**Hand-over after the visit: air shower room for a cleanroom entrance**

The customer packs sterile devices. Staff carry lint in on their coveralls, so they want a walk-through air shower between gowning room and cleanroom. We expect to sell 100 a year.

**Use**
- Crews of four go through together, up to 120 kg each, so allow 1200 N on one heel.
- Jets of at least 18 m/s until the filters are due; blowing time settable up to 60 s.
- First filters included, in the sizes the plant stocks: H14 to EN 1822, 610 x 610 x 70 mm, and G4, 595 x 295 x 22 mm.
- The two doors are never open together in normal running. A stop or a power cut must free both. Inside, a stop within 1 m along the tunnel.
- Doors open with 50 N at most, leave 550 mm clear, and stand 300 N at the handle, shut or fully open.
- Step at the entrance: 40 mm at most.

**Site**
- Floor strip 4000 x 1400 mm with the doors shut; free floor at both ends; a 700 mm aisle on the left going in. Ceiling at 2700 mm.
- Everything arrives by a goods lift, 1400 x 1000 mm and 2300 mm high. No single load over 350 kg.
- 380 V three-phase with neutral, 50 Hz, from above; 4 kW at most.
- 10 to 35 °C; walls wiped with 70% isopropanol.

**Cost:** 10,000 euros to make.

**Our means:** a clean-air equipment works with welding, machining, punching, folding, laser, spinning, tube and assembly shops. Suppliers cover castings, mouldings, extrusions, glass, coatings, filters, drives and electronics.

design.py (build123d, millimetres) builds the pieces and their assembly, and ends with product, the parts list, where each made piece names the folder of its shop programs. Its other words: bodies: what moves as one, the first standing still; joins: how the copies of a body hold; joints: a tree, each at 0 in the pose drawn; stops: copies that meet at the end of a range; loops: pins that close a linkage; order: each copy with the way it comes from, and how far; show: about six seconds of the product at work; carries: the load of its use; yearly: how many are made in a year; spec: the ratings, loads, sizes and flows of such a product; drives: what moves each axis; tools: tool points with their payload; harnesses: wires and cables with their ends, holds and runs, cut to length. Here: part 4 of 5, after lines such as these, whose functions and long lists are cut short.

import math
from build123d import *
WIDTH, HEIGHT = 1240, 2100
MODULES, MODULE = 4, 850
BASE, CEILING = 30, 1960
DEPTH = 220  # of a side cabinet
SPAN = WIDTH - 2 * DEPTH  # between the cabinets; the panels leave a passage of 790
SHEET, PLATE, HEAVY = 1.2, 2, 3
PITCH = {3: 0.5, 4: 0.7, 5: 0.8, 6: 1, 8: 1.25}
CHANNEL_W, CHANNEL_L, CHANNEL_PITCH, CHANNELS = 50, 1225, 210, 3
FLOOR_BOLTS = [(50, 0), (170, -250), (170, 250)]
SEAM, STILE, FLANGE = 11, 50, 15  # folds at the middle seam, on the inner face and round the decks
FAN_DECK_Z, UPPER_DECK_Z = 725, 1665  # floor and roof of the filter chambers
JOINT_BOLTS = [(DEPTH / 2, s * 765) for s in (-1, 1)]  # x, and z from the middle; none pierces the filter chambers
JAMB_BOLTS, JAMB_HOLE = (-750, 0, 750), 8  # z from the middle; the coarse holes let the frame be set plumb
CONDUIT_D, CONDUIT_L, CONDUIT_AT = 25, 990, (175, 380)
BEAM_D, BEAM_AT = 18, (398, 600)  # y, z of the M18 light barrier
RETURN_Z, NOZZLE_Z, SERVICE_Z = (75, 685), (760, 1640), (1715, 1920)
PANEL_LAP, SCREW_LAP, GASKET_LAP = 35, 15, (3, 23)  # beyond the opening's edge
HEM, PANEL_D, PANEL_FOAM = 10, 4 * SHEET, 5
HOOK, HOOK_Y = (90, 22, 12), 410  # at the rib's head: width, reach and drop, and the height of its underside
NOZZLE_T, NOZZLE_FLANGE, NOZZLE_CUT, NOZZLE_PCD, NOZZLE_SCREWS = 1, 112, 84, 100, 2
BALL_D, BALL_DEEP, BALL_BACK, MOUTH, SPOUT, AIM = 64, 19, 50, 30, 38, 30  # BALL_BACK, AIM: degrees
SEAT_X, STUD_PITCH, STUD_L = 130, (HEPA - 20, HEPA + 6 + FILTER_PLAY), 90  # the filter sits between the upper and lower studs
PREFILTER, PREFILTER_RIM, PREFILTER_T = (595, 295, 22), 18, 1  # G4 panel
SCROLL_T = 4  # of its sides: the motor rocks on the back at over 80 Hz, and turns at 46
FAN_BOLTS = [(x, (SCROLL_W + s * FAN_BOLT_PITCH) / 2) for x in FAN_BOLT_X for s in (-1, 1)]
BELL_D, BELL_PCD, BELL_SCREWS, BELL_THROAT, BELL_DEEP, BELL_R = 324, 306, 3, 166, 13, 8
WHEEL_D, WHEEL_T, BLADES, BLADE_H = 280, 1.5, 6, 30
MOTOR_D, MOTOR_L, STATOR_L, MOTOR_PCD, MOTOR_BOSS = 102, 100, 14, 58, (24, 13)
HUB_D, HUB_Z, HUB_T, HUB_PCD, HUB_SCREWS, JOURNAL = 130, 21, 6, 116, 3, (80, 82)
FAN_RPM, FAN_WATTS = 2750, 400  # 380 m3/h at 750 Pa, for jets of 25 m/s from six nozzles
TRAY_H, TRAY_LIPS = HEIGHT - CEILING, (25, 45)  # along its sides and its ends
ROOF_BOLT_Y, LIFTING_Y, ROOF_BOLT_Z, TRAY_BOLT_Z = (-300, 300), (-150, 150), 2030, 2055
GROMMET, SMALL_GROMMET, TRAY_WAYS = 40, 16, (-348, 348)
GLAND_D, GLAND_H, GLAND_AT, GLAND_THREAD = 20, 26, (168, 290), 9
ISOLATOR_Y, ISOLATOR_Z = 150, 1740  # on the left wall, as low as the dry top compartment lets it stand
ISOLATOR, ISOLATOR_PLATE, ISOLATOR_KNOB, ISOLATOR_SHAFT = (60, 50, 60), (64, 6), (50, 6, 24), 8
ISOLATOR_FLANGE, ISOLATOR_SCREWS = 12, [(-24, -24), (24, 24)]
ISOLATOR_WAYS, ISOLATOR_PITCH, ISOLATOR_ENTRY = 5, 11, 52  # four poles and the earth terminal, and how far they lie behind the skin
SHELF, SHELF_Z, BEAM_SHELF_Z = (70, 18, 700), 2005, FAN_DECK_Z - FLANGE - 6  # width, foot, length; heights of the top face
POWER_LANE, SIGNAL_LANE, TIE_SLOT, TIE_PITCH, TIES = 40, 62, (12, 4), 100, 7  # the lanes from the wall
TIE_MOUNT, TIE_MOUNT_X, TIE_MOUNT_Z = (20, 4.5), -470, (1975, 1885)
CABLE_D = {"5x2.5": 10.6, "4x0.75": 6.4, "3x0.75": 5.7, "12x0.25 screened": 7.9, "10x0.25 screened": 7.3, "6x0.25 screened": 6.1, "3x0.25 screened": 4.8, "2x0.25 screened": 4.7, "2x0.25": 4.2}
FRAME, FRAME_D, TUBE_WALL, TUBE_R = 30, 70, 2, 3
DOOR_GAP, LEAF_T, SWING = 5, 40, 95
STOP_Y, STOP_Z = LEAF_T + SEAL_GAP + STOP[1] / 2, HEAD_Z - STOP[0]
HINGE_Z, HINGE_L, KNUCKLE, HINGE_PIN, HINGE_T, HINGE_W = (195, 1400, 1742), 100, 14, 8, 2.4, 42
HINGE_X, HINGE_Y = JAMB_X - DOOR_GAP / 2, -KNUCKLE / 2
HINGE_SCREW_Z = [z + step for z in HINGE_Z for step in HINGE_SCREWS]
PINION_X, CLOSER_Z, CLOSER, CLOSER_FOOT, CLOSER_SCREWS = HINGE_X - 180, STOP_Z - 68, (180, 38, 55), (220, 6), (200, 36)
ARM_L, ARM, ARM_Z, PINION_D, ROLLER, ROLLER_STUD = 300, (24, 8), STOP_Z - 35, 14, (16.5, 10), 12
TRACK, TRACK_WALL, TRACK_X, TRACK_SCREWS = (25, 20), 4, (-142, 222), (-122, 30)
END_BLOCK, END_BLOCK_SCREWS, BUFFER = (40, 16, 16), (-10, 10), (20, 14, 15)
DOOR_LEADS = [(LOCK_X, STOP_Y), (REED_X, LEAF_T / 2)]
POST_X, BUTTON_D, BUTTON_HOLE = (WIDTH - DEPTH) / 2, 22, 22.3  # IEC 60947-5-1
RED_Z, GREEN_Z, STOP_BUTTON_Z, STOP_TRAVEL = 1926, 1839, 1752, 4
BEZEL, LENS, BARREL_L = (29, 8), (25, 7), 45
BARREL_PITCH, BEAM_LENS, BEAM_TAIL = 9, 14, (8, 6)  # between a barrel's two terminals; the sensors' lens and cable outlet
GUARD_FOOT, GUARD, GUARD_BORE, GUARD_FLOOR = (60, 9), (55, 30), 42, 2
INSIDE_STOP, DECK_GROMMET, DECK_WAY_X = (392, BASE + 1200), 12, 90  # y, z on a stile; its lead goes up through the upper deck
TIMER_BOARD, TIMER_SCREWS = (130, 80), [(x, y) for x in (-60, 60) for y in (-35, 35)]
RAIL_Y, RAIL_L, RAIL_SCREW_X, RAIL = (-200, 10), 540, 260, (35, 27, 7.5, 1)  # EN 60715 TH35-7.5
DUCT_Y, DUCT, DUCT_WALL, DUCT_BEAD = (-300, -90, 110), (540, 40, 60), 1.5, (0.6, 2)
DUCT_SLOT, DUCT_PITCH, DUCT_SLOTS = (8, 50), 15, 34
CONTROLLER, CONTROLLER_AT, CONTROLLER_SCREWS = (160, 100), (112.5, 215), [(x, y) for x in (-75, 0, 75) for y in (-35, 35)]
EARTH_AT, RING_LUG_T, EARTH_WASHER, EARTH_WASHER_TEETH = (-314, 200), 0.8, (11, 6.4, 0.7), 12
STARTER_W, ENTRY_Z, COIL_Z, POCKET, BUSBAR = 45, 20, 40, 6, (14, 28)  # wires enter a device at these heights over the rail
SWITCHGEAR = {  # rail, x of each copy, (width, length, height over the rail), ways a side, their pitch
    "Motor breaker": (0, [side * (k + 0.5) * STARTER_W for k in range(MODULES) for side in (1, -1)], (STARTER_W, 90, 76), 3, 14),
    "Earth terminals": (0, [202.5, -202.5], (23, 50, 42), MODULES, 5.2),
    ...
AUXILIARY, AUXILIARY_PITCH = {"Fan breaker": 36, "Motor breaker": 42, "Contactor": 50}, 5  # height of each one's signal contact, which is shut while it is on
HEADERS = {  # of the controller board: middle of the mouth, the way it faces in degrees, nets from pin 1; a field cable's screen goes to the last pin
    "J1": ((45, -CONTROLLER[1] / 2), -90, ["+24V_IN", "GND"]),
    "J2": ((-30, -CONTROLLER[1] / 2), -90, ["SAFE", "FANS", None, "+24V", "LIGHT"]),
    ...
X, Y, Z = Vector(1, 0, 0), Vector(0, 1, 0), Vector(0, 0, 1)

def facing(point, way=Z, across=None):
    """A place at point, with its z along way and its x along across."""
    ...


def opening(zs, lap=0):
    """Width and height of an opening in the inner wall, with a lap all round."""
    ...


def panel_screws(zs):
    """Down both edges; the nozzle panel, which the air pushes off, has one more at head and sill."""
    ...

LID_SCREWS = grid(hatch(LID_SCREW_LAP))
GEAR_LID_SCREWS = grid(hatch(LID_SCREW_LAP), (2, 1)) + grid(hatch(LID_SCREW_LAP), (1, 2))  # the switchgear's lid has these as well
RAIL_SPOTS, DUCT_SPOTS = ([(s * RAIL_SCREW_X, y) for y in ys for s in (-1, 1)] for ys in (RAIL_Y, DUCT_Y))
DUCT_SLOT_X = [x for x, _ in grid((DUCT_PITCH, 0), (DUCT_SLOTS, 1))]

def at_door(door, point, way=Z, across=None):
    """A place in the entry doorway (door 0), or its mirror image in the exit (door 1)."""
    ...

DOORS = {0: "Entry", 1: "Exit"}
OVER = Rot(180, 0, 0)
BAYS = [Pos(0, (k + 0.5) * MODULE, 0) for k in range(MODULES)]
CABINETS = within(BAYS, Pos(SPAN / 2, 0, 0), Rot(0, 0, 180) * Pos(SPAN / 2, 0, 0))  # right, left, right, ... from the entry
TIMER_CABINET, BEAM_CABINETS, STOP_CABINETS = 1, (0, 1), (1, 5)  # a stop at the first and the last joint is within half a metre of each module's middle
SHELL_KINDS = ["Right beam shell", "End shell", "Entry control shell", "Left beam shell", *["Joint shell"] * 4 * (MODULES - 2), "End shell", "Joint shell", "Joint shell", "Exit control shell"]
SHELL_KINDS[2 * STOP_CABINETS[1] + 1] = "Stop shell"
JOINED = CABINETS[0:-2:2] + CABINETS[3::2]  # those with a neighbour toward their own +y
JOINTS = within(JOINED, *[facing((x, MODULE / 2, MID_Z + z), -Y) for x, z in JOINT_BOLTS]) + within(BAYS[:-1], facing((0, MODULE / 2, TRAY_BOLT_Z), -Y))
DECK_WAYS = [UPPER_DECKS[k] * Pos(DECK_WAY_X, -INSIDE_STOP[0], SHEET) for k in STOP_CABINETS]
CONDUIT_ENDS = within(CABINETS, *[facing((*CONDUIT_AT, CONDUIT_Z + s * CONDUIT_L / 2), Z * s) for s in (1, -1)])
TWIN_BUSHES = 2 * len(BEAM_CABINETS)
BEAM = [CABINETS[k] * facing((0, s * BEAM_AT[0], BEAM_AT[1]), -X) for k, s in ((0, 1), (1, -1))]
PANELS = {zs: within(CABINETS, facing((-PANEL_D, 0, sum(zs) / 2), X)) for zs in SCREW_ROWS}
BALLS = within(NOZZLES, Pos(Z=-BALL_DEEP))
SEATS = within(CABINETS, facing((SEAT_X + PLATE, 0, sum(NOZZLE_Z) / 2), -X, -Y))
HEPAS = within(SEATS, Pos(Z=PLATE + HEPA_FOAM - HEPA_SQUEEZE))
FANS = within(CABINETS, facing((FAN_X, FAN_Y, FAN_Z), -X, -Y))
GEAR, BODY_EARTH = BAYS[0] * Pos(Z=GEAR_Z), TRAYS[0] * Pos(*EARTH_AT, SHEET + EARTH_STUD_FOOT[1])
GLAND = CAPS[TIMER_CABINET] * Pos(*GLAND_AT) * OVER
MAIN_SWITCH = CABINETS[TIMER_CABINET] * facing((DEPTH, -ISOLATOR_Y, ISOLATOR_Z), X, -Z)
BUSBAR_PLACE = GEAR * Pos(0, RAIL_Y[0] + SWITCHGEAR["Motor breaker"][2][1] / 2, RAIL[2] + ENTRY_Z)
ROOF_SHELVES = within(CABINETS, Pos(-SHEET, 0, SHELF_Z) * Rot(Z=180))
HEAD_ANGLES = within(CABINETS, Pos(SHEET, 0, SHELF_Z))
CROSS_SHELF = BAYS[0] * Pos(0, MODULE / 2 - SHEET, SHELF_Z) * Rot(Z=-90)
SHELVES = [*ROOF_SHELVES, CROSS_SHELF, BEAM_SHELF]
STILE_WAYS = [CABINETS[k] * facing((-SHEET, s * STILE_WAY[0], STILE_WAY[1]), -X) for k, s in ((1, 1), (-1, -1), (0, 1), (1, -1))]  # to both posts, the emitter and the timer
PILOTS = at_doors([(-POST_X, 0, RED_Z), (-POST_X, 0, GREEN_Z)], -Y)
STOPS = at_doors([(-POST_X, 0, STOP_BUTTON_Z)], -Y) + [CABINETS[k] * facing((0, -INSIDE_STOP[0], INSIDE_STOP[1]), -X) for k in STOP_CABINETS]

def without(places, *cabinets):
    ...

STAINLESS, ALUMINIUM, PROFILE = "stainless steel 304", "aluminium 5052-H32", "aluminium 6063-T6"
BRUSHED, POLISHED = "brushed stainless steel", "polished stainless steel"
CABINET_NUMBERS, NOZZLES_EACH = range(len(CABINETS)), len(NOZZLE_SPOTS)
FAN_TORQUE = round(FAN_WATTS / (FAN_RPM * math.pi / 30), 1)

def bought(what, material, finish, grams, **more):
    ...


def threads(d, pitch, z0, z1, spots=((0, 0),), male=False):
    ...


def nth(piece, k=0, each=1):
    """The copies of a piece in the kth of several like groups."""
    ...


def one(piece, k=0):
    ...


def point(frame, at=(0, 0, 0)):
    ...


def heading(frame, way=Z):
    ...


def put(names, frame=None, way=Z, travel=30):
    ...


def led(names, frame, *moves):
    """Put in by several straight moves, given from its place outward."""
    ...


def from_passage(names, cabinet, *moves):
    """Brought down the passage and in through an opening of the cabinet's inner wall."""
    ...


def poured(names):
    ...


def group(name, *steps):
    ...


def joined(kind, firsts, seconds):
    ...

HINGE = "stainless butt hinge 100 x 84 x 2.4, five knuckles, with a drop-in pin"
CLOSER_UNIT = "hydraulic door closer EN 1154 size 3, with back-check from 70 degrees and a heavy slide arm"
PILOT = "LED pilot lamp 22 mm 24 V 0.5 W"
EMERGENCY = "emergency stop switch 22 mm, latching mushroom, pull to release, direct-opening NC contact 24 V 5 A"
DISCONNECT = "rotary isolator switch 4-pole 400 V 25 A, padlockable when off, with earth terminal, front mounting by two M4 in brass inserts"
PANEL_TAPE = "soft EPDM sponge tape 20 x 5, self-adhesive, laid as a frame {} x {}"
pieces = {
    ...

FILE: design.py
    **{f"{name} panel gasket": bought(PANEL_TAPE.format(*opening(zs, GASKET_LAP[1])), "foam", "black foam", grams) for name, zs, grams in (("Return", RETURN_Z, 18), ("Nozzle", NOZZLE_Z, 22), ("Service", SERVICE_Z, 12))},
    "Ceiling lamp": bought("recessed LED panel lamp 680 x 150, 220 V 21 W, with spring clips, driver and two loop-through sockets", "aluminium", "white plastic", 900),
    "Grommet": bought("snap-in grommet for a hole of 40", "rubber EPDM", "black rubber", 4),
    "Small grommet": bought("snap-in grommet for a hole of 16", "rubber EPDM", "black rubber", 1),
    "Stile grommet": bought("snap-in grommet for a hole of 25", "rubber EPDM", "black rubber", 2),
    "Tie mount": bought("cable tie mount 20 x 20, self-adhesive", "PA6", "white plastic", 1),
    "Supply gland": bought("cable gland M20 x 1.5 for cables of 6 to 12", "PA6", "grey plastic", 11, threads=threads(GLAND_D, 1.5, 0, -GLAND_THREAD, male=True)),
    "Gland nut": bought("lock nut M20 x 1.5", "PA6", "grey plastic", 2, threads=threads(GLAND_D, 1.5, 0, 5)),
    "DIN rail": bought("top-hat rail EN 60715 35 x 7.5, 540 long", "steel", "zinc steel", 190),
    "Wire duct": bought("slotted wiring duct 40 x 60, 540 long", "PVC", "grey plastic", 150),
    "Duct cover": bought("snap cover for a wiring duct of 40, 540 long", "PVC", "grey plastic", 60),
    "Busbar": bought("insulated comb busbar 3-phase 690 V 63 A, 8 taps at 45, with feed terminal", "PA6", "black plastic", 230),
    "Supply terminals": bought("rail terminal block 7-way 4 mm2 800 V 32 A, ways 1 and 2, and 6 and 7, bridged", "PA6", "grey plastic", 75),
    "Isolator": bought(DISCONNECT, "PA6", "black plastic", 170, threads=threads(4, PITCH[4], -SHEET, 1 - SHEET - ISOLATOR_FLANGE, ISOLATOR_SCREWS)),
    "Isolator plate": bought(DISCONNECT, "PA6", "#f2cc0c plastic", 32),
    "Isolator knob": bought(DISCONNECT, "PA6", "#d0202a plastic", 28),
    "Fan breaker": bought("circuit breaker 3-pole 400 V D16, with signal contact, rail clip", "PA6", "white plastic", 340),
    "Control breaker": bought("circuit breaker 1-pole 230 V C6, rail clip", "PA6", "white plastic", 115),
    "Contactor": bought("contactor 3-pole AC-3 400 V 18 A, coil 24 V DC 5 W, with signal contact, rail clip", "PA6", "dark grey plastic", 490),
    "Power supply": bought("power supply 220 V to 24 V DC 60 W, rail clip", "PC", "dark grey plastic", 190),
    "Lamp relay": bought("relay on socket, 250 V 8 A, coil 24 V DC, rail clip", "PA6", "blue plastic", 65),
    "Lamp terminals": bought("rail terminal block 3-way 2.5 mm2 800 V 24 A", "PA6", "grey plastic", 27),
    "Motor breaker": bought("motor circuit breaker 3-pole 400 V, thermal 0.63 to 1 A, with signal contact, rail clip", "PA6", "light grey plastic", 260),
    "Earth terminals": bought("rail earth terminal block 4-way 2.5 mm2", "PA6", "green plastic", 45),
    "Door seal": bought("EPDM V-lip door seal 8 x 5, self-adhesive, 4.5 m", "rubber EPDM", "black rubber", 55),
    "Door core": bought("aluminium honeycomb core, 12 across the combs, cut to size and rebated", "aluminium honeycomb", "aluminium", 1300),
    "Pane": bought("toughened glass 376 x 1060 x 5, corners R35", "glass", "clear", 4970),
    "Glazing rubber": bought("self-locking EPDM window rubber, H section 18 x 11 for 1.2 mm sheet and 5 mm glass, vulcanised to a ring", "rubber EPDM", "black rubber", 500),
    "Door sweep": bought("EPDM V-lip sweep strip 8 x 7, self-adhesive", "rubber EPDM", "black rubber", 11),
    "Hinge frame leaf": bought(HINGE, STAINLESS, BRUSHED, 110),
    "Hinge pin": bought(HINGE, STAINLESS, BRUSHED, 42),
    "Hinge door leaf": bought(HINGE, STAINLESS, BRUSHED, 95),
    "Closer body": bought(CLOSER_UNIT, "aluminium", "silver paint", 1150),
    "Closer arm": bought(CLOSER_UNIT, "steel", "silver paint", 370),
    "Lock magnet": bought("electromagnetic lock 180 kg, 24 V 6 W, fail-safe, with a two-core lead", "steel", "aluminium", 850),
    "Lead bush": bought("flanged nylon bush 8 x 5 x 20", "PA6", "white plastic", 1),
    "Armature": bought("armature plate 130 x 32 x 11 for the lock, with guide pins", "steel", "zinc steel", 350),
    "Armature washer": bought("rubber washer 24 x 5.5 x 1.5", "rubber EPDM", "black rubber", 1),
    "Reed contact": bought("recessed reed switch 10 x 20, 24 V 0.5 A, with a two-core lead", "ABS", "white plastic", 3),
    "Reed magnet": bought("recessed actuating magnet 10 x 20", "ABS", "white plastic", 5),
    "Pilot lamp": bought(PILOT, "PC", "black plastic", 20, threads=threads(BUTTON_D, 1.5, 0, -16, male=True)),
    "Red lens": bought(PILOT, "PC", "#b0141c plastic", 2),
    "Green lens": bought(PILOT, "PC", "#0c7a50 plastic", 2),
    "Stop guard": bought("guard collar 60 for a 22 mm emergency stop", "ABS", "#f2cc0c plastic", 25),
    "Stop switch": bought(EMERGENCY, "PA6", "black plastic", 35, threads=threads(BUTTON_D, 1.5, 0, -16, male=True)),
    "Stop button": bought(EMERGENCY, "PA6", "#d0202a plastic", 10),
    "Locking ring": bought("ring nut M22 x 1.5", "PA6", "black plastic", 3, threads=threads(BUTTON_D, 1.5, 0, BEZEL[1])),
    **{f"Beam {name}": bought(f"infrared through-beam sensor M18, NPN, {name}, 24 V 0.5 W, with a screened lead of 5 m", "brass", "black plastic", 45, threads=threads(BEAM_D, 1, 0, -35, male=True)) for name in ("emitter", "receiver")},
    "Beam nut": bought("lock nut M18 x 1", "brass", "nickel", 8, threads=threads(BEAM_D, 1, 0, 4)),
}

SHELLS = [one(kind, SHELL_KINDS[:k].count(kind)) for k, kind in enumerate(SHELL_KINDS)]
TRAY_NAMES = ["Entry roof tray-1", *nth("Roof tray", 0, MODULES - 2), "Exit roof tray-1"]
SHELF_NAMES = nth("Cable shelf", 0, len(SHELVES))
BUSHES = nth("Twin bush", 0, TWIN_BUSHES) + nth("Conduit bush", 0, len(CONDUIT_ENDS) - TWIN_BUSHES)
GROUND = Location()
bodies, joins, joints, stops, loops, drives, order = {"tunnel": []}, [], [], [], [], [], []

# The standoffs that are pressed into the soft gear plate are self-clinching, and drawn without their teeth

# Floor sections, spot welded
for k in range(MODULES):
    joins += joined("weld", one("Floor plate", k), nth("Floor channel", k, CHANNELS))
    order += [group(f"floor {k + 1}", put(one("Floor plate", k)), put(nth("Floor channel", k, CHANNELS), GROUND, -Z, 40)), put(f"@floor {k + 1}", GROUND if k else None, Z, 50)]

# Cabinets, laser and TIG welded with the butt seams dressed flush, then bolted down and together. The middle seam is welded last, when the jig has drawn the halves onto seat and wall
# The fan deck is tacked on a jig's posts; the filter seat stands on it, and sets the upper deck
# The brace's lips lie on acrylic bonding tape, which leaves the skin unmarked; it ends 30 short of the seam, where the ribs' slots are welded shut
for k, cabinet in enumerate(CABINETS):
    halves, wall, seat, conduit = SHELLS[2 * k:2 * k + 2], one("Inner wall", k), one("Filter seat", k), one("Conduit", k)
    bottom, fan_deck, brace = one("Bottom pan", k), one("Fan deck", k), one("Skin brace", k)
    upper_deck = one("Stop deck", STOP_CABINETS.index(k)) if k in STOP_CABINETS else one("Upper deck", without(CABINET_NUMBERS, *STOP_CABINETS).index(k))
    cap = "Supply cap-1" if k == TIMER_CABINET else one("Cabinet cap", k - (k > TIMER_CABINET))
    joins += joined("weld", *halves) + joined("weld", halves, [wall, seat]) + joined("weld", [*halves, wall], [bottom, fan_deck, upper_deck, cap])
    joins += joined("weld", [seat, conduit], [fan_deck, upper_deck]) + joined("weld", nth("Clamp stud", k, 4), seat) + joined("press", BUSHES[2 * k:2 * k + 2], conduit)
    shelves = [one("Head angle", k)] + SHELF_NAMES[-1:] * (k == TIMER_CABINET)
    joins += joined("weld", wall, shelves) + joined("glue", brace, halves)
    order += [
        group(f"wall {k + 1}", put(wall), put(shelves, cabinet, X)),
        group(f"seat {k + 1}", put(seat), put(nth("Clamp stud", k, 4), SEATS[k], -Z, STUD_L + 10)),
        group(f"cabinet {k + 1}", put(halves[0]), put(halves[1], cabinet, -Y), led(brace, cabinet, X * -2 * SEAM, Z * (HEIGHT - FAN_DECK_Z)),
              put(fan_deck, cabinet, -Z, FAN_DECK_Z), put(f"@seat {k + 1}", cabinet, Z, HEIGHT - FAN_DECK_Z + 20),
              put(upper_deck, cabinet, Z, HEIGHT - UPPER_DECK_Z + 20), put(conduit, cabinet, Z, HEIGHT - FAN_DECK_Z + 50), put(bottom, cabinet, -Z), put(cap, cabinet, Z), put(f"@wall {k + 1}", cabinet, -X, SHELF[0] + 20)),
        put(f"@cabinet {k + 1}", cabinet, X, DEPTH + 20),
        *[from_passage(BUSHES[2 * k + n], cabinet, Z * rise, Y * -120) for n, rise in enumerate((80, -80))],
        from_passage(nth("Floor bolt", k, len(FLOOR_BOLTS)), cabinet, Z * 120),
    ]
for k, cabinet in enumerate(JOINED):
    order += [from_passage(nth(piece, k, len(JOINT_BOLTS)), cabinet, Y * reach) for piece, reach in (("Joint bolt", -150), ("Joint nut", 150))]

# Roof boxes with their lamps; the lamp frames lie on bonding tape
joins += joined("weld", TRAY_NAMES[0], nth("Gear bearer", 0, 2)) + joined("weld", "Earth stud-1", TRAY_NAMES[0])
*FIRST_LAMPS, LAST_LAMP = nth("Ceiling lamp", 0, MODULES)
for k, name in enumerate(TRAY_NAMES):
    joins += joined("snap", one("Ceiling lamp", k), [name, one("Lamp seal", k)]) + joined("glue", [one("Lamp seal", k), one("Lamp frame", k)], name)
    for_gear = [] if k else [put(nth("Gear bearer", 0, 2), GROUND, Z, 160), put("Earth stud-1", GROUND, Z, 160)]
    shelves = [2 * k, 2 * k + 1] + ([] if k else [SHELVES.index(CROSS_SHELF)])
    joins += joined("weld", name, [SHELF_NAMES[n] for n in shelves])
    order += [group(f"roof {k + 1}", put(name), put(one("Lamp frame", k), GROUND, Z, 160), *[led(SHELF_NAMES[n], SHELVES[n], Z * 25, X * (TRAY_LIPS[1] + 10), Z * 140) for n in shelves], *for_gear),
              put(f"@roof {k + 1}", GROUND, Z, 160)]
    order += [put([*nth("Roof bolt", n, len(ROOF_BOLT_Y)), one("Grommet", n)], CABINETS[n], -X, 60) for n in (2 * k, 2 * k + 1)]
order += [led(one(piece, n), GROUND, way * (TRAY_LIPS[1] + 25), Z * 100) for n in range(len(JOINED) * len(JOINT_BOLTS), len(JOINTS)) for piece, way in (("Joint bolt", -Y), ("Joint nut", Y))]
order += [put(nth("Grommet", MODULES + k, 2), GROUND, Y, 60) for k in range(MODULES - 1)]
order += [put(one("Stile grommet", k), way, Z, 60) for k, way in enumerate(STILE_WAYS)]
order += [put(nth("Lamp seal", 0, MODULES), GROUND, -Z), put(FIRST_LAMPS, GROUND, -Z, 100), put("Supply gland-1", GROUND), from_passage("Gland nut-1", CABINETS[TIMER_CABINET], Z * -300)]

# The joints between the modules, sealed
for k in range(MODULES - 1):
    meeting = [SHELLS[4 * k + n] for n in (0, 3, 5, 6)]
    joins += joined("glue", one("Joint bead", k), [one("Floor plate", k), one("Floor plate", k + 1), *meeting, *TRAY_NAMES[k:k + 2]])
    order.append(poured(one("Joint bead", k)))

bodies["isolator knob"] = ["Isolator knob-1"]
joints.append({"name": "isolator", "type": "hinge", "on": "tunnel", "moves": "isolator knob", "at": point(MAIN_SWITCH), "axis": heading(MAIN_SWITCH), "range": [0, 90], "holds_by": ["Isolator-1", "Isolator knob-1"]})
order += [from_passage("Isolator-1", CABINETS[TIMER_CABINET], X * -20, Z * 60), put("Isolator plate-1", MAIN_SWITCH), put(nth("Isolator screw", 0, len(ISOLATOR_SCREWS)), MAIN_SWITCH), put("Isolator knob-1", MAIN_SWITCH, Z, 50)]

# Switchgear, clipped to its rails
DEVICES = {copy: one("DIN rail", rail) for name, (rail, xs, *_) in SWITCHGEAR.items() for copy in nth(name, 0, len(xs))}
CONTROLLER_STANDOFFS, CONTROLLER_FIXINGS = nth("Standoff", 0, len(CONTROLLER_SCREWS)), nth("Board screw", 0, len(TIMER_SCREWS + CONTROLLER_SCREWS))[len(TIMER_SCREWS):]
DUCTS, DUCT_COVERS = (nth(piece, 0, len(DUCT_Y)) for piece in ("Wire duct", "Duct cover"))
joins += [[*pair, "snap"] for pair in (*DEVICES.items(), *zip(DUCT_COVERS, DUCTS))] + joined("press", CONTROLLER_STANDOFFS, "Gear plate-1")
joins += joined("clamp", nth("Motor breaker", 0, len(FANS)), "Busbar-1")  # their terminal screws grip its pins
order += [
    group("switchgear", put("Gear plate-1"), put(CONTROLLER_STANDOFFS, GROUND, -Z), put([*nth("DIN rail", 0, len(RAIL_Y)), *DUCTS], GROUND),
          put(nth("Rail screw", 0, len(RAIL_SPOTS + DUCT_SPOTS)), GROUND, Z, 80), *[put(device, GROUND, Z, 100) for device in DEVICES], led("Busbar-1", GROUND, Y * 2 * POCKET, Z * 100),
          put("Controller board-1", GROUND), put(CONTROLLER_FIXINGS, GROUND)),
    put("@switchgear", GROUND, Z, 160),
    put(nth("Gear plate screw", 0, 4), GROUND),
]

# Fans, built on the bench with threadlocker on their screws, balanced, and hung under their decks on rubber
for k, fan in enumerate(FANS):
    name, blades, mounts, motor = f"fan {k + 1}", nth("Impeller blade", k, BLADES), nth("Fan mount", k, len(FAN_BOLTS)), [one("Motor stator", k), one("Motor rotor", k)]
    back, wrap, front, flange, pad, wheel, shroud = (one(piece, k) for piece in ("Scroll back", "Scroll wrap", "Scroll front", "Fan flange", "Fan pad", "Impeller disc", "Impeller shroud"))
    bodies[f"impeller {k + 1}"] = [motor[1], wheel, shroud, *blades, *nth("Impeller screw", k, HUB_SCREWS)]
    joins += joined("weld", wrap, [back, front]) + joined("weld", flange, [back, wrap, front]) + joined("weld", blades, [wheel, shroud]) + joined("glue", pad, flange) + joined("snap", mounts, flange)
    joints.append({"name": name, "type": "hinge", "on": "tunnel", "moves": f"impeller {k + 1}", "at": point(fan, Z * HUB_Z), "axis": heading(fan)})
    drives.append({"joint": name, "by": motor, "rated": FAN_TORQUE, "peak": 2 * FAN_TORQUE, "speed": 6 * FAN_RPM, "brake": False})
    order += [
        group(f"wheel {k + 1}", put(wheel), put(blades, fan), put(shroud, fan)),
        group(name, put(back), put(wrap, fan), put(front, fan), put(flange, fan, Y), put(pad, fan, Y), put(mounts[:2], fan, -X), put(mounts[2:], fan, X),
              put(motor, fan, Z, MOTOR_L), put(nth("Motor screw", k, 4), fan, -Z),
              put(f"@wheel {k + 1}", fan, Z, MOTOR_L), put(nth("Impeller screw", k, HUB_SCREWS), fan, Z, MOTOR_L), *[put(one(piece, k), fan, Z, 50) for piece in ("Inlet bell", "Fan guard")], put(nth("Bell screw", k, BELL_SCREWS), fan, Z, 50)),
        from_passage(f"@{name}", CABINETS[k], Z * -60),
        from_passage(nth("Fan bolt", k, len(FAN_BOLTS)), CABINETS[k], Z * -60),
    ]

# Pilot lamps, stop buttons and the light barrier
for k, lamp in enumerate(PILOTS):
    order += [put([one("Pilot lamp", k), one(("Red lens", "Green lens")[k % 2], k // 2)], lamp, Z, 60), led(one("Locking ring", k), GROUND, Vector(heading(lamp)) * -150, Z * -60, X * POST_X)]
for k, name in enumerate(("Beam emitter-1", "Beam receiver-1")):
    order += [put(name, BEAM[k], Z, 60), from_passage(one("Beam nut", k), CABINETS[k], X * 60, Y * (150 if k else -150))]
for k, (place, where) in enumerate(zip(STOPS, ("entry", "exit", "inside", "far inside"))):
    name, unit = f"{where} stop", [one("Stop switch", k), one("Stop button", k)]
    bodies[f"{name} button"] = unit[1:]
    joints.append({"name": name, "type": "slide", "on": "tunnel", "moves": f"{name} button", "at": point(place), "axis": heading(place, -Z), "range": [0, STOP_TRAVEL], "holds_by": unit})
    stops.append({"joint": name, "at": STOP_TRAVEL, "between": unit})
    way_in = [Vector(heading(place)) * -150, X * POST_X] if k in DOORS else [X * -60, Y * -150, X * SPAN / 2]
    order += [put(one("Stop guard", k), place), put(unit, place, Z, 90), led(one("Locking ring", len(PILOTS) + k), GROUND, *way_in)]
order += [from_passage(one("Deck grommet", n), CABINETS[k], Z * 100, Y * 150) for n, k in enumerate(STOP_CABINETS)]

# Door frames and pulls, TIG welded and dressed flush; leaves, bonded in a press round their cores and backing plates, then glazed dry, and hung last. Their screws have threadlocker
hanging_steps = []

for k, door in DOORS.items():
    name, out, swing, pivot = door.lower(), Y * (1 if k else -1), [0, 0, -1 if k else 1], point(at_door(k, (HINGE_X, HINGE_Y, HINGE_Z[1])))
    hinge_jamb, head, head_stop, outer, inner, post = (f"{door} {piece}-1" for piece in ("hinge jamb", "head", "head stop", "outer skin", "inner skin", "control shell"))
    lock_jamb, backing, closer, arm = (one(piece, k) for piece in ("Lock jamb", "Hinge strip", "Closer body", "Closer arm"))
    core, liner, top_plate, pull, sweep_strip = (one(piece, k) for piece in ("Door core", "Window liner", "Closer plate", "Outer pull", "Door sweep"))
    strips, side_stops, panes, rubbers, inserts, spacers, spigots, tags = (nth(piece, k, 2) for piece in ("Jamb strip", "Side stop", "Pane", "Glazing rubber", "Pull insert", "Pull spacer", "Pull spigot", "Lamp tag"))
    hinge_plates, frame_leaves, door_leaves = (nth(piece, k, len(HINGE_Z)) for piece in ("Hinge plate", "Hinge frame leaf", "Hinge door leaf"))
    frame_screws, door_screws = (nth(piece, k, len(HINGE_SCREW_Z)) for piece in ("Frame hinge screw", "Door hinge screw"))
    armature = [one(piece, k) for piece in ("Armature washer", "Armature", "Armature screw")]
    bodies[f"{name} leaf"] = [outer, inner, core, top_plate, pull, one("Inner pull", k), sweep_strip, closer, one("Reed magnet", k), liner, *panes, *rubbers, *inserts, *spacers, *spigots,
                              *nth("Pull bolt", k, 2), *nth("Pull set screw", k, 2), *hinge_plates, *door_leaves, *door_screws, *nth("Closer screw", k, 4), *armature]
    bodies[f"{name} closer arm"] = [arm]
    joins += joined("weld", head, [lock_jamb, hinge_jamb, head_stop]) + joined("weld", hinge_jamb, [backing, strips[1], side_stops[1]]) + joined("weld", lock_jamb, [strips[0], side_stops[0]])
    joins += joined("glue", one("Door seal", k), [*side_stops, head_stop]) + joined("glue", [one("Reed contact", k), one("Lead bush", k)], head) + joined("glue", tags + nth("Tie mount", k, len(TIE_MOUNT_Z)), post)
    joins += joined("glue", inner, [*hinge_plates, top_plate]) + joined("weld", pull, inserts) + joined("glue", [outer, inner, liner], core) + joined("glue", outer, [inner, sweep_strip, one("Reed magnet", k)])
    joins += [[rubber, other, "snap"] for rubber, pair in zip(rubbers, zip(panes, (outer, inner))) for other in pair] + joined("glue", one("Door buffer", k), one("End block", k))
    joints += [
        {"name": f"{name} door", "type": "hinge", "on": "tunnel", "moves": f"{name} leaf", "at": pivot, "axis": swing, "range": [0, SWING]},
        {"name": f"{name} closer", "type": "hinge", "on": f"{name} leaf", "moves": f"{name} closer arm", "at": point(at_door(k, (PINION_X, STOP_Y, CLOSER_Z))), "axis": swing},
    ]
    loops.append({"between": ["tunnel", f"{name} closer arm"], "type": "slot", "at": point(at_door(k, (PINION_X - ARM_L, STOP_Y, STOP_Z - TRACK[1] + ROLLER[1] / 2))), "axis": [0, 0, 1], "along": [1, 0, 0]})
    stops += [{"joint": f"{name} door", "at": 0, "between": [armature[1], one("Lock magnet", k)]}, {"joint": f"{name} door", "at": SWING, "between": [arm, one("Door buffer", k)]}]
    order += [
        group(f"{name} pull", put(pull), put(inserts, GROUND, -out)),
        group(f"{name} leaf", put(inner), put([*hinge_plates, top_plate], GROUND, out, 50), *[put(piece, GROUND, out, 50) for piece in (core, liner, spacers, outer)],
              *[put(piece[n], GROUND, out * (1 - 2 * n)) for n in (0, 1) for piece in (rubbers, panes)],
              put(sweep_strip, GROUND, -Z), put(one("Reed magnet", k), GROUND),
              put(f"@{name} pull", GROUND, out), put(spigots, GROUND, -out), put(nth("Pull bolt", k, 2), GROUND, -out, 80), put(one("Inner pull", k), GROUND, -out), put(nth("Pull set screw", k, 2), GROUND, -Z),
              *[put(piece, GROUND, -out) for piece in armature], put(door_leaves, GROUND, X), put(door_screws, GROUND, X)),
        group(f"{name} frame", put(hinge_jamb), put(backing, GROUND, -Z, CEILING), put(head, GROUND, Z, 50), put(lock_jamb, GROUND, -X, 50), put(strips, GROUND, -Z, CEILING),
              put(side_stops, GROUND, -out), put(head_stop, GROUND, -out), put(one("Lead bush", k), GROUND, Z, 60),
              put(one("Door seal", k), GROUND, out, 60), put([one(piece, k) for piece in ("Reed contact", "Lock magnet", "Closer track")], GROUND, -Z),
              put([*nth("Magnet screw", k, 2), *nth("Track screw", k, 2), one("End block", k)], GROUND, -Z, 50), put([*nth("End block screw", k, len(END_BLOCK_SCREWS)), one("Door buffer", k)], GROUND, -Z, 50),
              put(frame_leaves, GROUND, -X), put(frame_screws, GROUND, -X)),
        put(f"@{name} frame", GROUND, out, 100),
        put(nth("Jamb shim", k, 2), GROUND, out, 100),
        *[led(nth("Jamb bolt", 2 * k + n, len(JAMB_BOLTS)), GROUND, X * 20 * s, out * -120, X * -s * SPAN / 2) for n, s in enumerate((-1, 1))],
        *[led(copy, GROUND, Z * 20, out * (y - FRAME_D)) for copy, (_, y) in zip(nth("Small grommet", k, len(DOOR_LEADS)), DOOR_LEADS)],
        led(nth("Tie mount", k, len(TIE_MOUNT_Z)), GROUND, out * -150, Z * -100, X * POST_X),
        put(tags, GROUND, out),
    ]
    reach = out * (STOP_Y - MODULE / 2)
    hanging_steps += [
        {**put(f"@{name} leaf", GROUND, out, 100), "turn": {"at": pivot, "axis": swing, "angle": 90}},
        put(nth("Hinge pin", k, len(HINGE_Z)), GROUND, Z, HINGE_L + 10),
        led([closer, arm], GROUND, Z * -40, reach, X * -100),
        led(nth("Closer screw", k, 4), GROUND, reach, X * -100),
    ]

# The passage and the door frames, sealed
joins += joined("glue", "Passage bead-1", [*nth("Floor plate", 0, MODULES), *nth("Inner wall", 0, len(CABINETS)), *TRAY_NAMES, *nth("Lock jamb", 0, len(DOORS)), *[f"{door} {piece}-1" for door in DOORS.values() for piece in ("hinge jamb", "head")]])
order.append(poured("Passage bead-1"))

# Self-adhesive plates on the entry's posts, and labels on its glass
PANE_LABELS = ["Green label-1", "Yellow label-1"]
bodies["entry leaf"] += PANE_LABELS
joins += [["Rating plate-1", "Entry control shell-1", "glue"], ["Notice plate-1", "End shell-1", "glue"], *joined("glue", PANE_LABELS, "Pane-1")]
order.append(put(["Rating plate-1", "Notice plate-1"], GROUND, -Y))
hanging_steps.append(put(PANE_LABELS, GROUND, -Y))

# HEPA filters, potted in their frames and clamped to the seats
for k, hepa in enumerate(HEPAS):
    sides, pack, guard, potting, gasket = nth("HEPA side", k, 4), *(one(f"HEPA {piece}", k) for piece in ("filter pack", "guard", "potting", "gasket"))
    joins += joined("glue", [potting, gasket], sides) + joined("glue", potting, [pack, guard])
    order += [
        group(f"filter {k + 1}", put(pack), put(guard, hepa), *[put(side, hepa * Rot(Z=90 * n), -Y) for n, side in enumerate(sides)], poured(potting), put(gasket, hepa, -Z)),
        *[from_passage(names, CABINETS[k]) for names in (f"@filter {k + 1}", nth("Clamp bar", k, 2), nth("Clamp nut", k, 4))],
    ]

# Nozzles: the sponge liner is squeezed by a quarter, presses with about 27 N and has a film of PFPE grease. Its friction, about 0.3 N m, keeps the aim, and gives to 8 N on the spout
for k, ball in enumerate(BALLS):
    bodies[f"ball {k + 1}"] = [one("Nozzle ball", k)]
    joints.append({"name": f"nozzle {k + 1}", "type": "ball", "on": "tunnel", "moves": f"ball {k + 1}", "at": point(ball), "axis": heading(ball), "range": [-AIM, AIM], "holds_by": [one("Nozzle liner", k), one("Nozzle ball", k)]})

# Panels, with their ribs, cups and holders spot and tack welded; a nozzle's ball and liner come out from the passage
joins += joined("weld", nth("Timer standoff", 0, len(TIMER_SCREWS)), "Timer panel-1") + joined("glue", "Overlay spacer-1", ["Timer panel-1", "Timer overlay-1"])
for k in CABINET_NUMBERS:
    wall, rib, holder, frame, fleece = PANELS[NOZZLE_Z][k], *(one(piece, k) for piece in ("Panel rib", "Prefilter holder", "Prefilter frame", "Prefilter fleece"))
    service = "Timer panel-1" if k == TIMER_CABINET else one("Service panel", k - (k > TIMER_CABINET))
    joins += [[rib, one("Nozzle panel", k), "weld"], [holder, one("Return panel", k), "weld"], [fleece, frame, "glue"], [frame, holder, "rests"]] + joined("weld", nth("Nozzle cup", k, NOZZLES_EACH), one("Nozzle panel", k))
    nozzles = [put([rib, *nth("Nozzle cup", k, NOZZLES_EACH)], wall), *[put(nth(f"Nozzle {piece}", k, NOZZLES_EACH), wall, -Z, 60) for piece in ("liner", "ball", "socket")],
               put(nth("Nozzle screw", k, NOZZLES_EACH * NOZZLE_SCREWS), wall, -Z)]
    prefilter = [put(holder, wall), put(f"@prefilter {k + 1}", GROUND, Z, PREFILTER[1] + 10)]
    timer = [put(nth("Timer standoff", 0, len(TIMER_SCREWS)), wall), put("Overlay spacer-1", wall, -Z), put("Timer overlay-1", wall, -Z), put("Timer board-1", wall), put(nth("Board screw", 0, len(TIMER_SCREWS)), wall)] * (k == TIMER_CABINET)
    order.append(group(f"prefilter {k + 1}", put(frame), put(fleece, wall, -Z)))
    for kind, zs, sheet, steps in (("Nozzle", NOZZLE_Z, one("Nozzle panel", k), nozzles), ("Return", RETURN_Z, one("Return panel", k), prefilter), ("Service", SERVICE_Z, service, timer)):
        name, gasket = f"{kind.lower()} panel {k + 1}", one(f"{kind} panel gasket", k)
        joins += joined("glue", gasket, sheet)
        way_in = [X * -100, Z * -100] if zs == SERVICE_Z else []  # under the door's head
        unhook = [X * (PANEL_D + 2 * SHEET - HOOK[1]), Z * HOOK[2]] if zs == NOZZLE_Z else []
        order += [group(name, put(sheet), *steps, put(gasket, wall, Z, 60)), from_passage(f"@{name}", CABINETS[k], *unhook, *way_in), from_passage(nth(f"{kind} panel screw", k, len(panel_screws(zs))), CABINETS[k], *way_in)]

open_exit = {name: [0, 2 * MODULE, 0] for name in (*bodies["exit leaf"], *bodies["exit closer arm"])}
order += [*hanging_steps, {**led(LAST_LAMP, GROUND, Z * -300, Y * MODULE), "aside": open_exit}]
order += [put("Earth washer-1", GROUND), put(["Earth nut-1", *DUCT_COVERS], GROUND)]

# Lids with their gaskets; the switchgear's has two handles, spot welded
HANDLES = nth("Lid handle", 0, 2)
joins += joined("weld", HANDLES, "Gear lid-1")
for k in range(MODULES):
    lid, gasket = (one(f"Roof {piece}", k - 1) if k else one(f"Gear {piece}") for piece in ("lid", "lid gasket"))
    joins += joined("glue", gasket, lid)
    order += [group(f"lid {k + 1}", put(lid), *[put(HANDLES, GROUND)] * (k == 0), put(gasket, GROUND, -Z)), put(f"@lid {k + 1}", GROUND)]
order.append(put(nth("Lid screw", 0, MODULES * len(LID_SCREWS) + len(GEAR_LID_SCREWS)), GROUND))


# ---------------------------------------------------------------- wiring
# The supply is 380 V three-phase with neutral and earth, 8 A, fused at 16 A on site. Its 5 x 2.5 cable comes through the gland to the isolator, and goes on to the supply terminals.
#   380 V, 7.6 A: fan breaker, contactor, comb busbar and eight motor breakers, set to 0.95 A. From breaker n a 4 x 0.75 cable runs along the shelves and down its cabinet's conduit
#     to the plug of fan n (400 W, 0.95 A): harnesses Right fans and Left fans, one of each to a module.
#   220 V, 0.7 A, from L3: control breaker to the power supply, and through the lamp relay and the lamp terminals to the four ceiling lamps (21 W each), looped in 3 x 0.75 and plugged.
#   24 V, 0.9 A: power supply to J1 of the controller board, and its 2 A fuse. 0 V is earthed at one of the board's standoffs.
#     J2 switches the coils of the contactor (0.2 A) and the lamp relay.
#     J3 and J4 each serve a door: red and green pilot lamp, stop switch, lock magnet (0.25 A) and reed contact. J4 also serves the far inside stop switch.
#     J5 serves the timer board (5 V, 0.2 A) and the near inside stop switch, J6 the beam receiver and J7 the beam emitter.
#     J9 reads the signal contacts of the fan breaker, the motor breakers and the contactor, in series: no shower counts unless every fan is fed.
#     The four stop switches in series feed the contactor's coil and both magnets, so that a stop or a loss of power stops the fans and frees both doors. The light stays on.
#   Earth: through the isolator's earth terminal to the supply terminals; from there to the body's stud and the earth terminals, which earth their rail, the gear plate and the lamp terminals; and by a core to each motor and lamp.
# Mains cables lie on the shelves' lane next to the wall. Signal cables are screened, lie on the other lane, and enter the cabinets through grommets of their own.
# Every cable that crosses a joint between modules parts at a plug just beyond it, which passes back through the grommet.
# The 24 V wires that share a duct with the mains are insulated for 600 V.
PHASES = {"L1": "brown", "L2": "black", "L3": "grey"}
EARTH = "green-yellow"
CORE_COLOURS = ["white", "brown", "green", "yellow", "grey", "pink", "blue", "red", "black", "violet", "grey-pink"]  # DIN 47100
FAN_AMPS, LAMP_AMPS, CONTROL_AMPS = 0.95, 0.1, 0.7
SIGNAL_AMPS = {"+24V_IN": 0.9, "+24V": 0.7, "STOP_1": 0.7, "STOP_2": 0.7, "STOP_3": 0.7, "SAFE": 0.7, "ENTRY_LOCK": 0.25, "EXIT_LOCK": 0.25, "FANS": 0.2, "+5V": 0.2, "GND": 0.2}
WIRE_Z, TRUNK_Z, HIGH_Z = RAIL[2] + ENTRY_Z, 15, 42  # levels in the ducts, over the gear plate
LAST_TIE, TIE_SLACK = TIES // 2, 0.5
JOINT_PLUG_Z, PLUG_TAIL = SHELF_Z + 15, 92  # a pair of plugs lies over its lane, the signals' on edge; its cable's length to the next tie
PANEL_WIRED, FANS_HUNG, FRAMES_IN = CONTROLLER_FIXINGS[0], one("Fan bolt", len(FANS) * len(FAN_BOLTS) - 1), "Rating plate-1"
harnesses = []


def harness(name, after, ends, runs, wires=(), cables=()):
    """A hold stands in each run that meets it, and gets its number here."""
    holds = {}

    def named(item):
        if not isinstance(item, dict):
            return item
        if item not in holds.values():
            holds[f"{'tie' if 'tie' in item else 'grip' if 'by' in item else 'fork'} {len(holds) + 1}"] = item
        return next(key for key, hold in holds.items() if hold == item)

    runs = [{**run, "via": [named(item) for item in run["via"]]} for run in runs]
    harnesses.append({"name": name, "after": after, "ends": ends, "holds": holds, "runs": runs, "wires": list(wires), "cables": list(cables)})


def run(*via, **how):
    return {"via": list(via), **how}


def dressed(first, *via):
    """Bent by hand along its points, and cut to suit."""
    return run(first, 0, *via, dressed=True)


def end(by, place, on=None, **more):
    """The wires leave along the place's z, and stand in a row along its x."""
    return {"by": by, "at": point(place), "out": heading(place), "row": heading(place, X), **({"on": on} if on else {}), **more}


def header(ref):
    """Its screw plug goes on after the cable is threaded."""
    return {"board": "Controller board-1", "ref": ref, "fitted_in_place": True, "keyed": "coding pins"}


def terminals(name, side, ways=None, k=0, z=ENTRY_Z):
    """Ferrules in these ways of a rail device, at its end toward side (1 or -1 along y)."""
    rail, xs, size, count, pitch = SWITCHGEAR[name]
    ways = ways or range(1, count + 1)
    place = GEAR * facing((xs[k] + (sum(ways) / len(ways) - (count + 1) / 2) * pitch, RAIL_Y[rail] + side * size[1] / 2, RAIL[2] + z), Y * side)
    return end("ferrule", place, one(name, k), pitch=pitch)


def node(frame, at, along):
    return {"at": point(frame, at), "along": heading(frame, along)}


def stripped(frame, at, along):
    return {"by": "strip", **node(frame, at, along)}


def bundle(*kinds):
    sizes = [CABLE_D[kind] for kind in kinds]
    return sum(sizes) if len(sizes) < 3 else 1.2 * math.hypot(*sizes)


def tie(shelf, lane, station, d, under=False):
    """station: counted in slots from the shelf's middle, along its own y."""
    copy = one("Head angle", HEAD_ANGLES.index(shelf)) if shelf in HEAD_ANGLES else SHELF_NAMES[SHELVES.index(shelf)]
    return {"tie": copy, **node(shelf, (lane, station * TIE_PITCH, -SHEET - d / 2 if under else d / 2), Y)}


def tied(shelf, lane, first, last, d, under=False):
    """A straight stretch along a lane, with a tie at every station."""
    step = 1 if last >= first else -1
    return [item for station in range(first, last + step, step) for item in (TIE_PITCH + TIE_SLACK, tie(shelf, lane, station, d, under))][1:]


def along_roof(side, module, lane, first, last, d):
    """side: 1 right, -1 left; its stations are counted toward the exit."""
    return tied(ROOF_SHELVES[2 * module + (side < 0)], lane, -side * first, -side * last, d)


def points(frame, *spots):
    return [point(frame, spot) for spot in spots]


def joint_plug(by, side, module, lane, mate, arriving):
    """One half of the pair of plugs at a module's first station: on the cable that arrives from the module before, or on the module's own."""
    place = BAYS[module] * facing((side * (SPAN / 2 - SHEET - lane), -LAST_TIE * TIE_PITCH, JOINT_PLUG_Z), -Y if arriving else Y, X if lane == POWER_LANE else Z)
    return end(by, place, mates=mate, keyed="by their number of ways")


def next_module(side, module, lane):
    """From a roof box's last tie, through the grommet where the two lanes close up, to the plug."""
    x = side * (TRAY_WAYS[1] + (7 if lane == POWER_LANE else -8))
    return [242, point(BAYS[module], (x, MODULE / 2, ROOF_BOLT_Z - 4)), "next"]


def down_conduit(k, aside):
    """Gripped by the bush in each end; aside: from their axis along the cabinet's x."""
    upper, lower = ({"by": BUSHES[n], **node(CONDUIT_ENDS[n], (aside, 0, 0), Z)} for n in (2 * k, 2 * k + 1))
    return [upper, CONDUIT_L + TIE_SLACK, lower]


def inside_stop(n):
    """The switch's terminals, and its lead's way there: gripped in the upper deck, and down the clean plenum."""
    place = STOPS[len(DOORS) + n]
    return end("ferrule", place * Pos(Z=GUARD_FLOOR - BARREL_L) * OVER, one("Stop switch", len(DOORS) + n), pitch=BARREL_PITCH), [{"by": one("Deck grommet", n), **node(DECK_WAYS[n], (0, 0, 0), Z)}, 475, point(place, (0, 0, -DECK_WAY_X))[:2] + [INSIDE_STOP[1] + 50], "stop"]


def slot(duct, side, x, z=WIRE_Z):
    """The slot nearest to x in one wall of a duct."""
    return point(GEAR, (min(DUCT_SLOT_X, key=lambda at: abs(at - x)), DUCT_Y[duct] + side * DUCT[1] / 2, z))


def in_duct(duct, x, z=WIRE_Z):
    return point(GEAR, (x, DUCT_Y[duct], z))


def fork(duct, x, z):
    return {"at": in_duct(duct, x, z), "along": [1, 0, 0]}


def trunk(duct, *forks):
    return run(*[item for hold in forks for item in (0, hold)][1:], **{"in": DUCTS[duct]})


def cable(kind, first, second, cores):
    return {"kind": f"{kind} cable", "d": CABLE_D[kind], "from": first, "to": second, "cores": cores}


def signal_cores(ref, colours=CORE_COLOURS):
    """Pin for pin from a header; the screen's drain wire comes last."""
    nets = HEADERS[ref][2]
    return [[net, str(pin), str(pin), colour, SIGNAL_AMPS.get(net, 0.02) * (pin < len(nets))] for pin, (net, colour) in enumerate(zip(nets, [*colours[:len(nets) - 1], "screen"]), 1)]


def tails(cores, strip_end, targets):
    """The cores of a signal cable from the end of its jacket on."""
    return [[net, f"{strip_end}.{pin}", target, f"0.25 mm2 {colour}", amps] for (net, _, pin, colour, amps), target in zip(cores, targets)]


def device_x(name, k=0):
    return SWITCHGEAR[name][1][k]


def link(name, duct, first, second, wires, slots=None):
    """Wires pin for pin between two ends on the gear plate, through the slots of a duct."""
    sides = [math.copysign(1, item["at"][1] - in_duct(duct, 0)[1]) for item in (first, second)]
    a, b = (slot(duct, side, x) for side, x in zip(sides, slots or (first["at"][0], second["at"][0])))
    inside = [in_duct(duct, a[0]), in_duct(duct, b[0])] if a[0] != b[0] else []
    harness(name, PANEL_WIRED, {"a": first, "b": second}, [dressed("a", a, *inside, b, "b")], [[net, f"a.{pin}", f"b.{pin}", size, amps] for pin, (net, size, amps) in enumerate(wires, 1)])


def three_phase(stage):
    return [(f"{phase}{stage}", f"2.5 mm2 {colour}", len(FANS) * FAN_AMPS) for phase, colour in PHASES.items()]


# Mains in: the site's cable to the isolator, its earth core left longest, and the feed from there into the roof
MAINS = [("PE", EARTH, 0), ("N", "blue", CONTROL_AMPS), *[(phase, colour, len(FANS) * FAN_AMPS + CONTROL_AMPS * (phase == "L3")) for phase, colour in PHASES.items()]]
MAINS_CORES = [[net, str(pin), str(pin), colour, amps] for pin, (net, colour, amps) in enumerate(MAINS, 1)]
supply_x, lamps_x, unit_x, relay_x, contactor_x = map(device_x, ("Supply terminals", "Lamp terminals", "Power supply", "Lamp relay", "Contactor"))
line, load = (end("ferrule", MAIN_SWITCH * facing((0, side * ISOLATOR[1] / 2, -ISOLATOR_ENTRY), Y * side), "Isolator-1", pitch=ISOLATOR_PITCH) for side in (-1, 1))
harness("Supply", "Isolator knob-1", {"site": end("open", GLAND * Pos(Z=GLAND_H + 14) * OVER), "line": line},
        [run("site", 20, {"by": "Supply gland-1", **node(GLAND, Z * (GLAND_H - 6), Z)}, 460, point(GLAND, Z * (ISOLATOR_Z + 90 - HEIGHT)), "line")],
        cables=[cable("5x2.5", "site", "line", [[net if net == "PE" else f"{net}_SITE", *rest] for net, *rest in MAINS_CORES])])
harness("Feed", "Gear plate screw-1",
        {"load": load, "jacket": stripped(GEAR, (supply_x - 50, DUCT_Y[2], HIGH_Z), X), "neutral": terminals("Supply terminals", 1, (2, 3)), "phases": terminals("Supply terminals", 1, (4, 5, 6))},
        [run("load", 670, *points(CABINETS[TIMER_CABINET], (GLAND_AT[0], -20, ISOLATOR_Z + 90), (140, -8, ROOF_BOLT_Z - 40), (0, -4, ROOF_BOLT_Z + 7)), point(GEAR, (-335, 55, HIGH_Z + 10)), "jacket"),
         *[dressed("jacket", in_duct(2, x, HIGH_Z), slot(2, -1, x, HIGH_Z - 5), name) for name, x in (("neutral", supply_x - DUCT_PITCH), ("phases", supply_x))]],
        [[net, f"jacket.{pin}", f"neutral.{pin}" if pin < 3 else f"phases.{pin - 2}", f"2.5 mm2 {colour}", amps] for pin, (net, colour, amps) in enumerate(MAINS, 1)],
        [cable("5x2.5", "load", "jacket", MAINS_CORES)])

# The body's own earth, out of the duct's end and down to the stud beside the gear plate
earth_x = supply_x - 2 * DUCT_PITCH
harness("Body earth", "Gear plate screw-1", {"terminal": terminals("Supply terminals", 1, [1]), "stud": end("ring M6", BODY_EARTH * facing((0, 0), -Y, Z), "Earth stud-1")},
        [dressed("terminal", slot(2, -1, earth_x, TRUNK_Z), in_duct(2, earth_x, TRUNK_Z), in_duct(2, EARTH_AT[0], TRUNK_Z), point(BODY_EARTH, (0, -50, 4)), "stud")],
        [["PE", "terminal.1", "stud.1", f"2.5 mm2 {EARTH}", 0]])

# On the gear plate, wired on the bench; where two wires share a terminal they have a twin ferrule
busbar_feed = end("ferrule", BUSBAR_PLACE * facing((contactor_x, BUSBAR[0], 0), Y), "Busbar-1", pitch=SWITCHGEAR["Motor breaker"][4])
link("Fan breaker in", 1, terminals("Supply terminals", -1, (4, 5, 6)), terminals("Fan breaker", -1), three_phase(""), slots=(supply_x + DUCT_PITCH, device_x("Fan breaker")))
link("Contactor in", 2, terminals("Fan breaker", 1), terminals("Contactor", 1), three_phase("_FUSED"))
link("Busbar in", 1, terminals("Contactor", -1), busbar_feed, three_phase("_FANS"))
link("Control breaker in", 2, terminals("Supply terminals", 1, [7]), terminals("Control breaker", 1), [("L3", "2.5 mm2 grey", CONTROL_AMPS)], slots=(supply_x + 2 * DUCT_PITCH, device_x("Control breaker")))
link("Left earth", 1, terminals("Supply terminals", -1, [1]), terminals("Earth terminals", 1, [1], 1), [("PE", f"2.5 mm2 {EARTH}", 0)], slots=(supply_x - 2 * DUCT_PITCH,) * 2)

taps = {"breaker": (terminals("Control breaker", -1), 1), "relay": (terminals("Lamp relay", -1), 1), "unit": (terminals("Power supply", -1), 1), "earth": (terminals("Earth terminals", 1, (2, 3)), -1)}
forks = [fork(1, tap["at"][0] - DUCT_PITCH, TRUNK_Z) for tap, _ in taps.values()]
harness("Light and control mains", PANEL_WIRED, {"supply": terminals("Supply terminals", -1, (2, 3)), "lamps": terminals("Lamp terminals", 1), **{name: tap for name, (tap, _) in taps.items()}},
        [dressed("supply", slot(1, 1, supply_x - DUCT_PITCH, TRUNK_Z), in_duct(1, supply_x - DUCT_PITCH, TRUNK_Z), forks[0]), trunk(1, *forks),
         dressed(forks[-1], in_duct(1, lamps_x, TRUNK_Z), slot(1, -1, lamps_x, TRUNK_Z), "lamps"),
         *[dressed(hold, slot(1, side, tap["at"][0], TRUNK_Z + 5), name) for hold, (name, (tap, side)) in zip(forks, taps.items())]],
        [["PE", "supply.1", "earth.1", f"2.5 mm2 {EARTH}"], ["PE", "earth.2", "lamps.3", f"0.75 mm2 {EARTH}"],
         ["N", "supply.2", "unit.2", "0.75 mm2 blue", CONTROL_AMPS], ["N", "unit.2", "lamps.2", "0.75 mm2 blue", MODULES * LAMP_AMPS],
         ["L_CONTROL", "breaker.1", "relay.1", "0.75 mm2 brown", CONTROL_AMPS], ["L_CONTROL", "relay.1", "unit.1", "0.75 mm2 brown", 0.3],
         ["L_LAMPS", "relay.2", "lamps.1", "0.75 mm2 black", MODULES * LAMP_AMPS]])

harness("Control supply", PANEL_WIRED, {"unit": terminals("Power supply", 1), "J1": header("J1")}, [dressed("unit", slot(2, -1, unit_x), slot(2, 1, unit_x, TRUNK_Z), "J1")],
        [[net, f"unit.{pin}", f"J1.{pin}", f"0.75 mm2 {colour} 600 V", SIGNAL_AMPS["+24V_IN"]] for pin, (net, colour) in enumerate(zip(HEADERS["J1"][2], ("red", "white")), 1)])
parting = node(GEAR, (relay_x, DUCT_Y[2] + DUCT[1] / 4, TRUNK_Z), Y)
harness("Coils", PANEL_WIRED, {"J2": header("J2"), "relay": terminals("Lamp relay", 1), "contactor": terminals("Contactor", 1, z=COIL_Z)},
        [dressed("J2", parting), dressed(parting, slot(2, -1, relay_x, TRUNK_Z + 5), "relay"),
         dressed(parting, in_duct(2, relay_x - DUCT_PITCH, TRUNK_Z), in_duct(2, contactor_x, RAIL[2] + COIL_Z), slot(2, -1, contactor_x, RAIL[2] + COIL_Z), "contactor")],
        [["SAFE", "J2.1", "contactor.1", "0.5 mm2 red 600 V", SIGNAL_AMPS["FANS"]], ["FANS", "J2.2", "contactor.2", "0.5 mm2 violet 600 V", SIGNAL_AMPS["FANS"]],
         ["+24V", "J2.4", "relay.1", "0.5 mm2 red 600 V", 0.02], ["LIGHT", "J2.5", "relay.2", "0.5 mm2 pink 600 V", 0.02]])


# The signal contacts, in series from the controller's input through the fan breaker, along the motor breakers and through the contactor to 0 V
def signal_contact(name, side, way, k=0):
    """way: the terminal toward -x (-1) or +x (1)."""
    rail, xs, size = SWITCHGEAR[name][:3]
    return end("ferrule", GEAR * facing((xs[k] + way * AUXILIARY_PITCH / 2, RAIL_Y[rail] + side * size[1] / 2, RAIL[2] + AUXILIARY[name]), Y * side), one(name, k))


SIGNAL_WIRE, TOP_Z = "0.5 mm2 white 600 V", 52
row = sorted(CABINET_NUMBERS, key=lambda k: device_x("Motor breaker", k))
chain = [signal_contact("Fan breaker", -1, -1), *[signal_contact("Motor breaker", 1, way, k) for k in row for way in (-1, 1)], signal_contact("Contactor", -1, 1)]
for n, (first, second) in enumerate(zip(chain[::2], chain[1::2]), 1):
    if first["out"] == second["out"]:
        way_here = [list(Vector(item["at"]) + Y * 15 + X * inward) for item, inward in ((first, 5), (second, -5))]
    else:
        a, b = (slot(1, -item["out"][1], item["at"][0], TOP_Z) for item in (first, second))
        way_here = [a, in_duct(1, a[0], TOP_Z), in_duct(1, b[0], TOP_Z), b]
    harness(f"Signal link {n}", PANEL_WIRED, {"a": first, "b": second}, [dressed("a", *way_here, "b")], [[f"RUNNING_{n}", "a.1", "b.1", SIGNAL_WIRE, 0.005]])
header_x = CONTROLLER_AT[0] + HEADERS["J9"][0][0]
parting = fork(2, contactor_x + DUCT_PITCH, TOP_Z)
harness("Fans running", PANEL_WIRED, {"J9": header("J9"), "breaker": signal_contact("Fan breaker", 1, -1), "contactor": signal_contact("Contactor", 1, 1)},
        [dressed("J9", slot(2, 1, header_x, TRUNK_Z), in_duct(2, header_x - 10, WIRE_Z), parting), dressed(parting, slot(2, -1, contactor_x, TOP_Z), "contactor"),
         dressed(parting, in_duct(2, device_x("Fan breaker"), TOP_Z), slot(2, -1, device_x("Fan breaker"), TOP_Z - 5), "breaker")],
        [["RUNNING", "J9.1", "breaker.1", SIGNAL_WIRE, 0.005], ["GND", "J9.2", "contactor.1", SIGNAL_WIRE, 0.005]])

# Fans: the four cables of a side are stripped where they enter the first duct, and one leaves the bundle in each module. Each fan comes out with its own lead and plug
FAN_CABLE, FAN_PLUG_L, FAN_PLUG_DROP = "4x0.75", 11, 50  # the plug hangs so far under the conduit
LEAD_Z = -SCROLL_T - CABLE_D[FAN_CABLE] / 2


def motor_cores(k, first=0, second=0):
    """first, second: the pins that lie before its own at its two ends."""
    cores = [(f"{winding}{k + 1}", colour, FAN_AMPS) for winding, colour in zip("UVW", PHASES.values())] + [("PE", EARTH, 0)]
    return [[net, str(first + pin), str(second + pin), colour, amps] for pin, (net, colour, amps) in enumerate(cores, 1)]
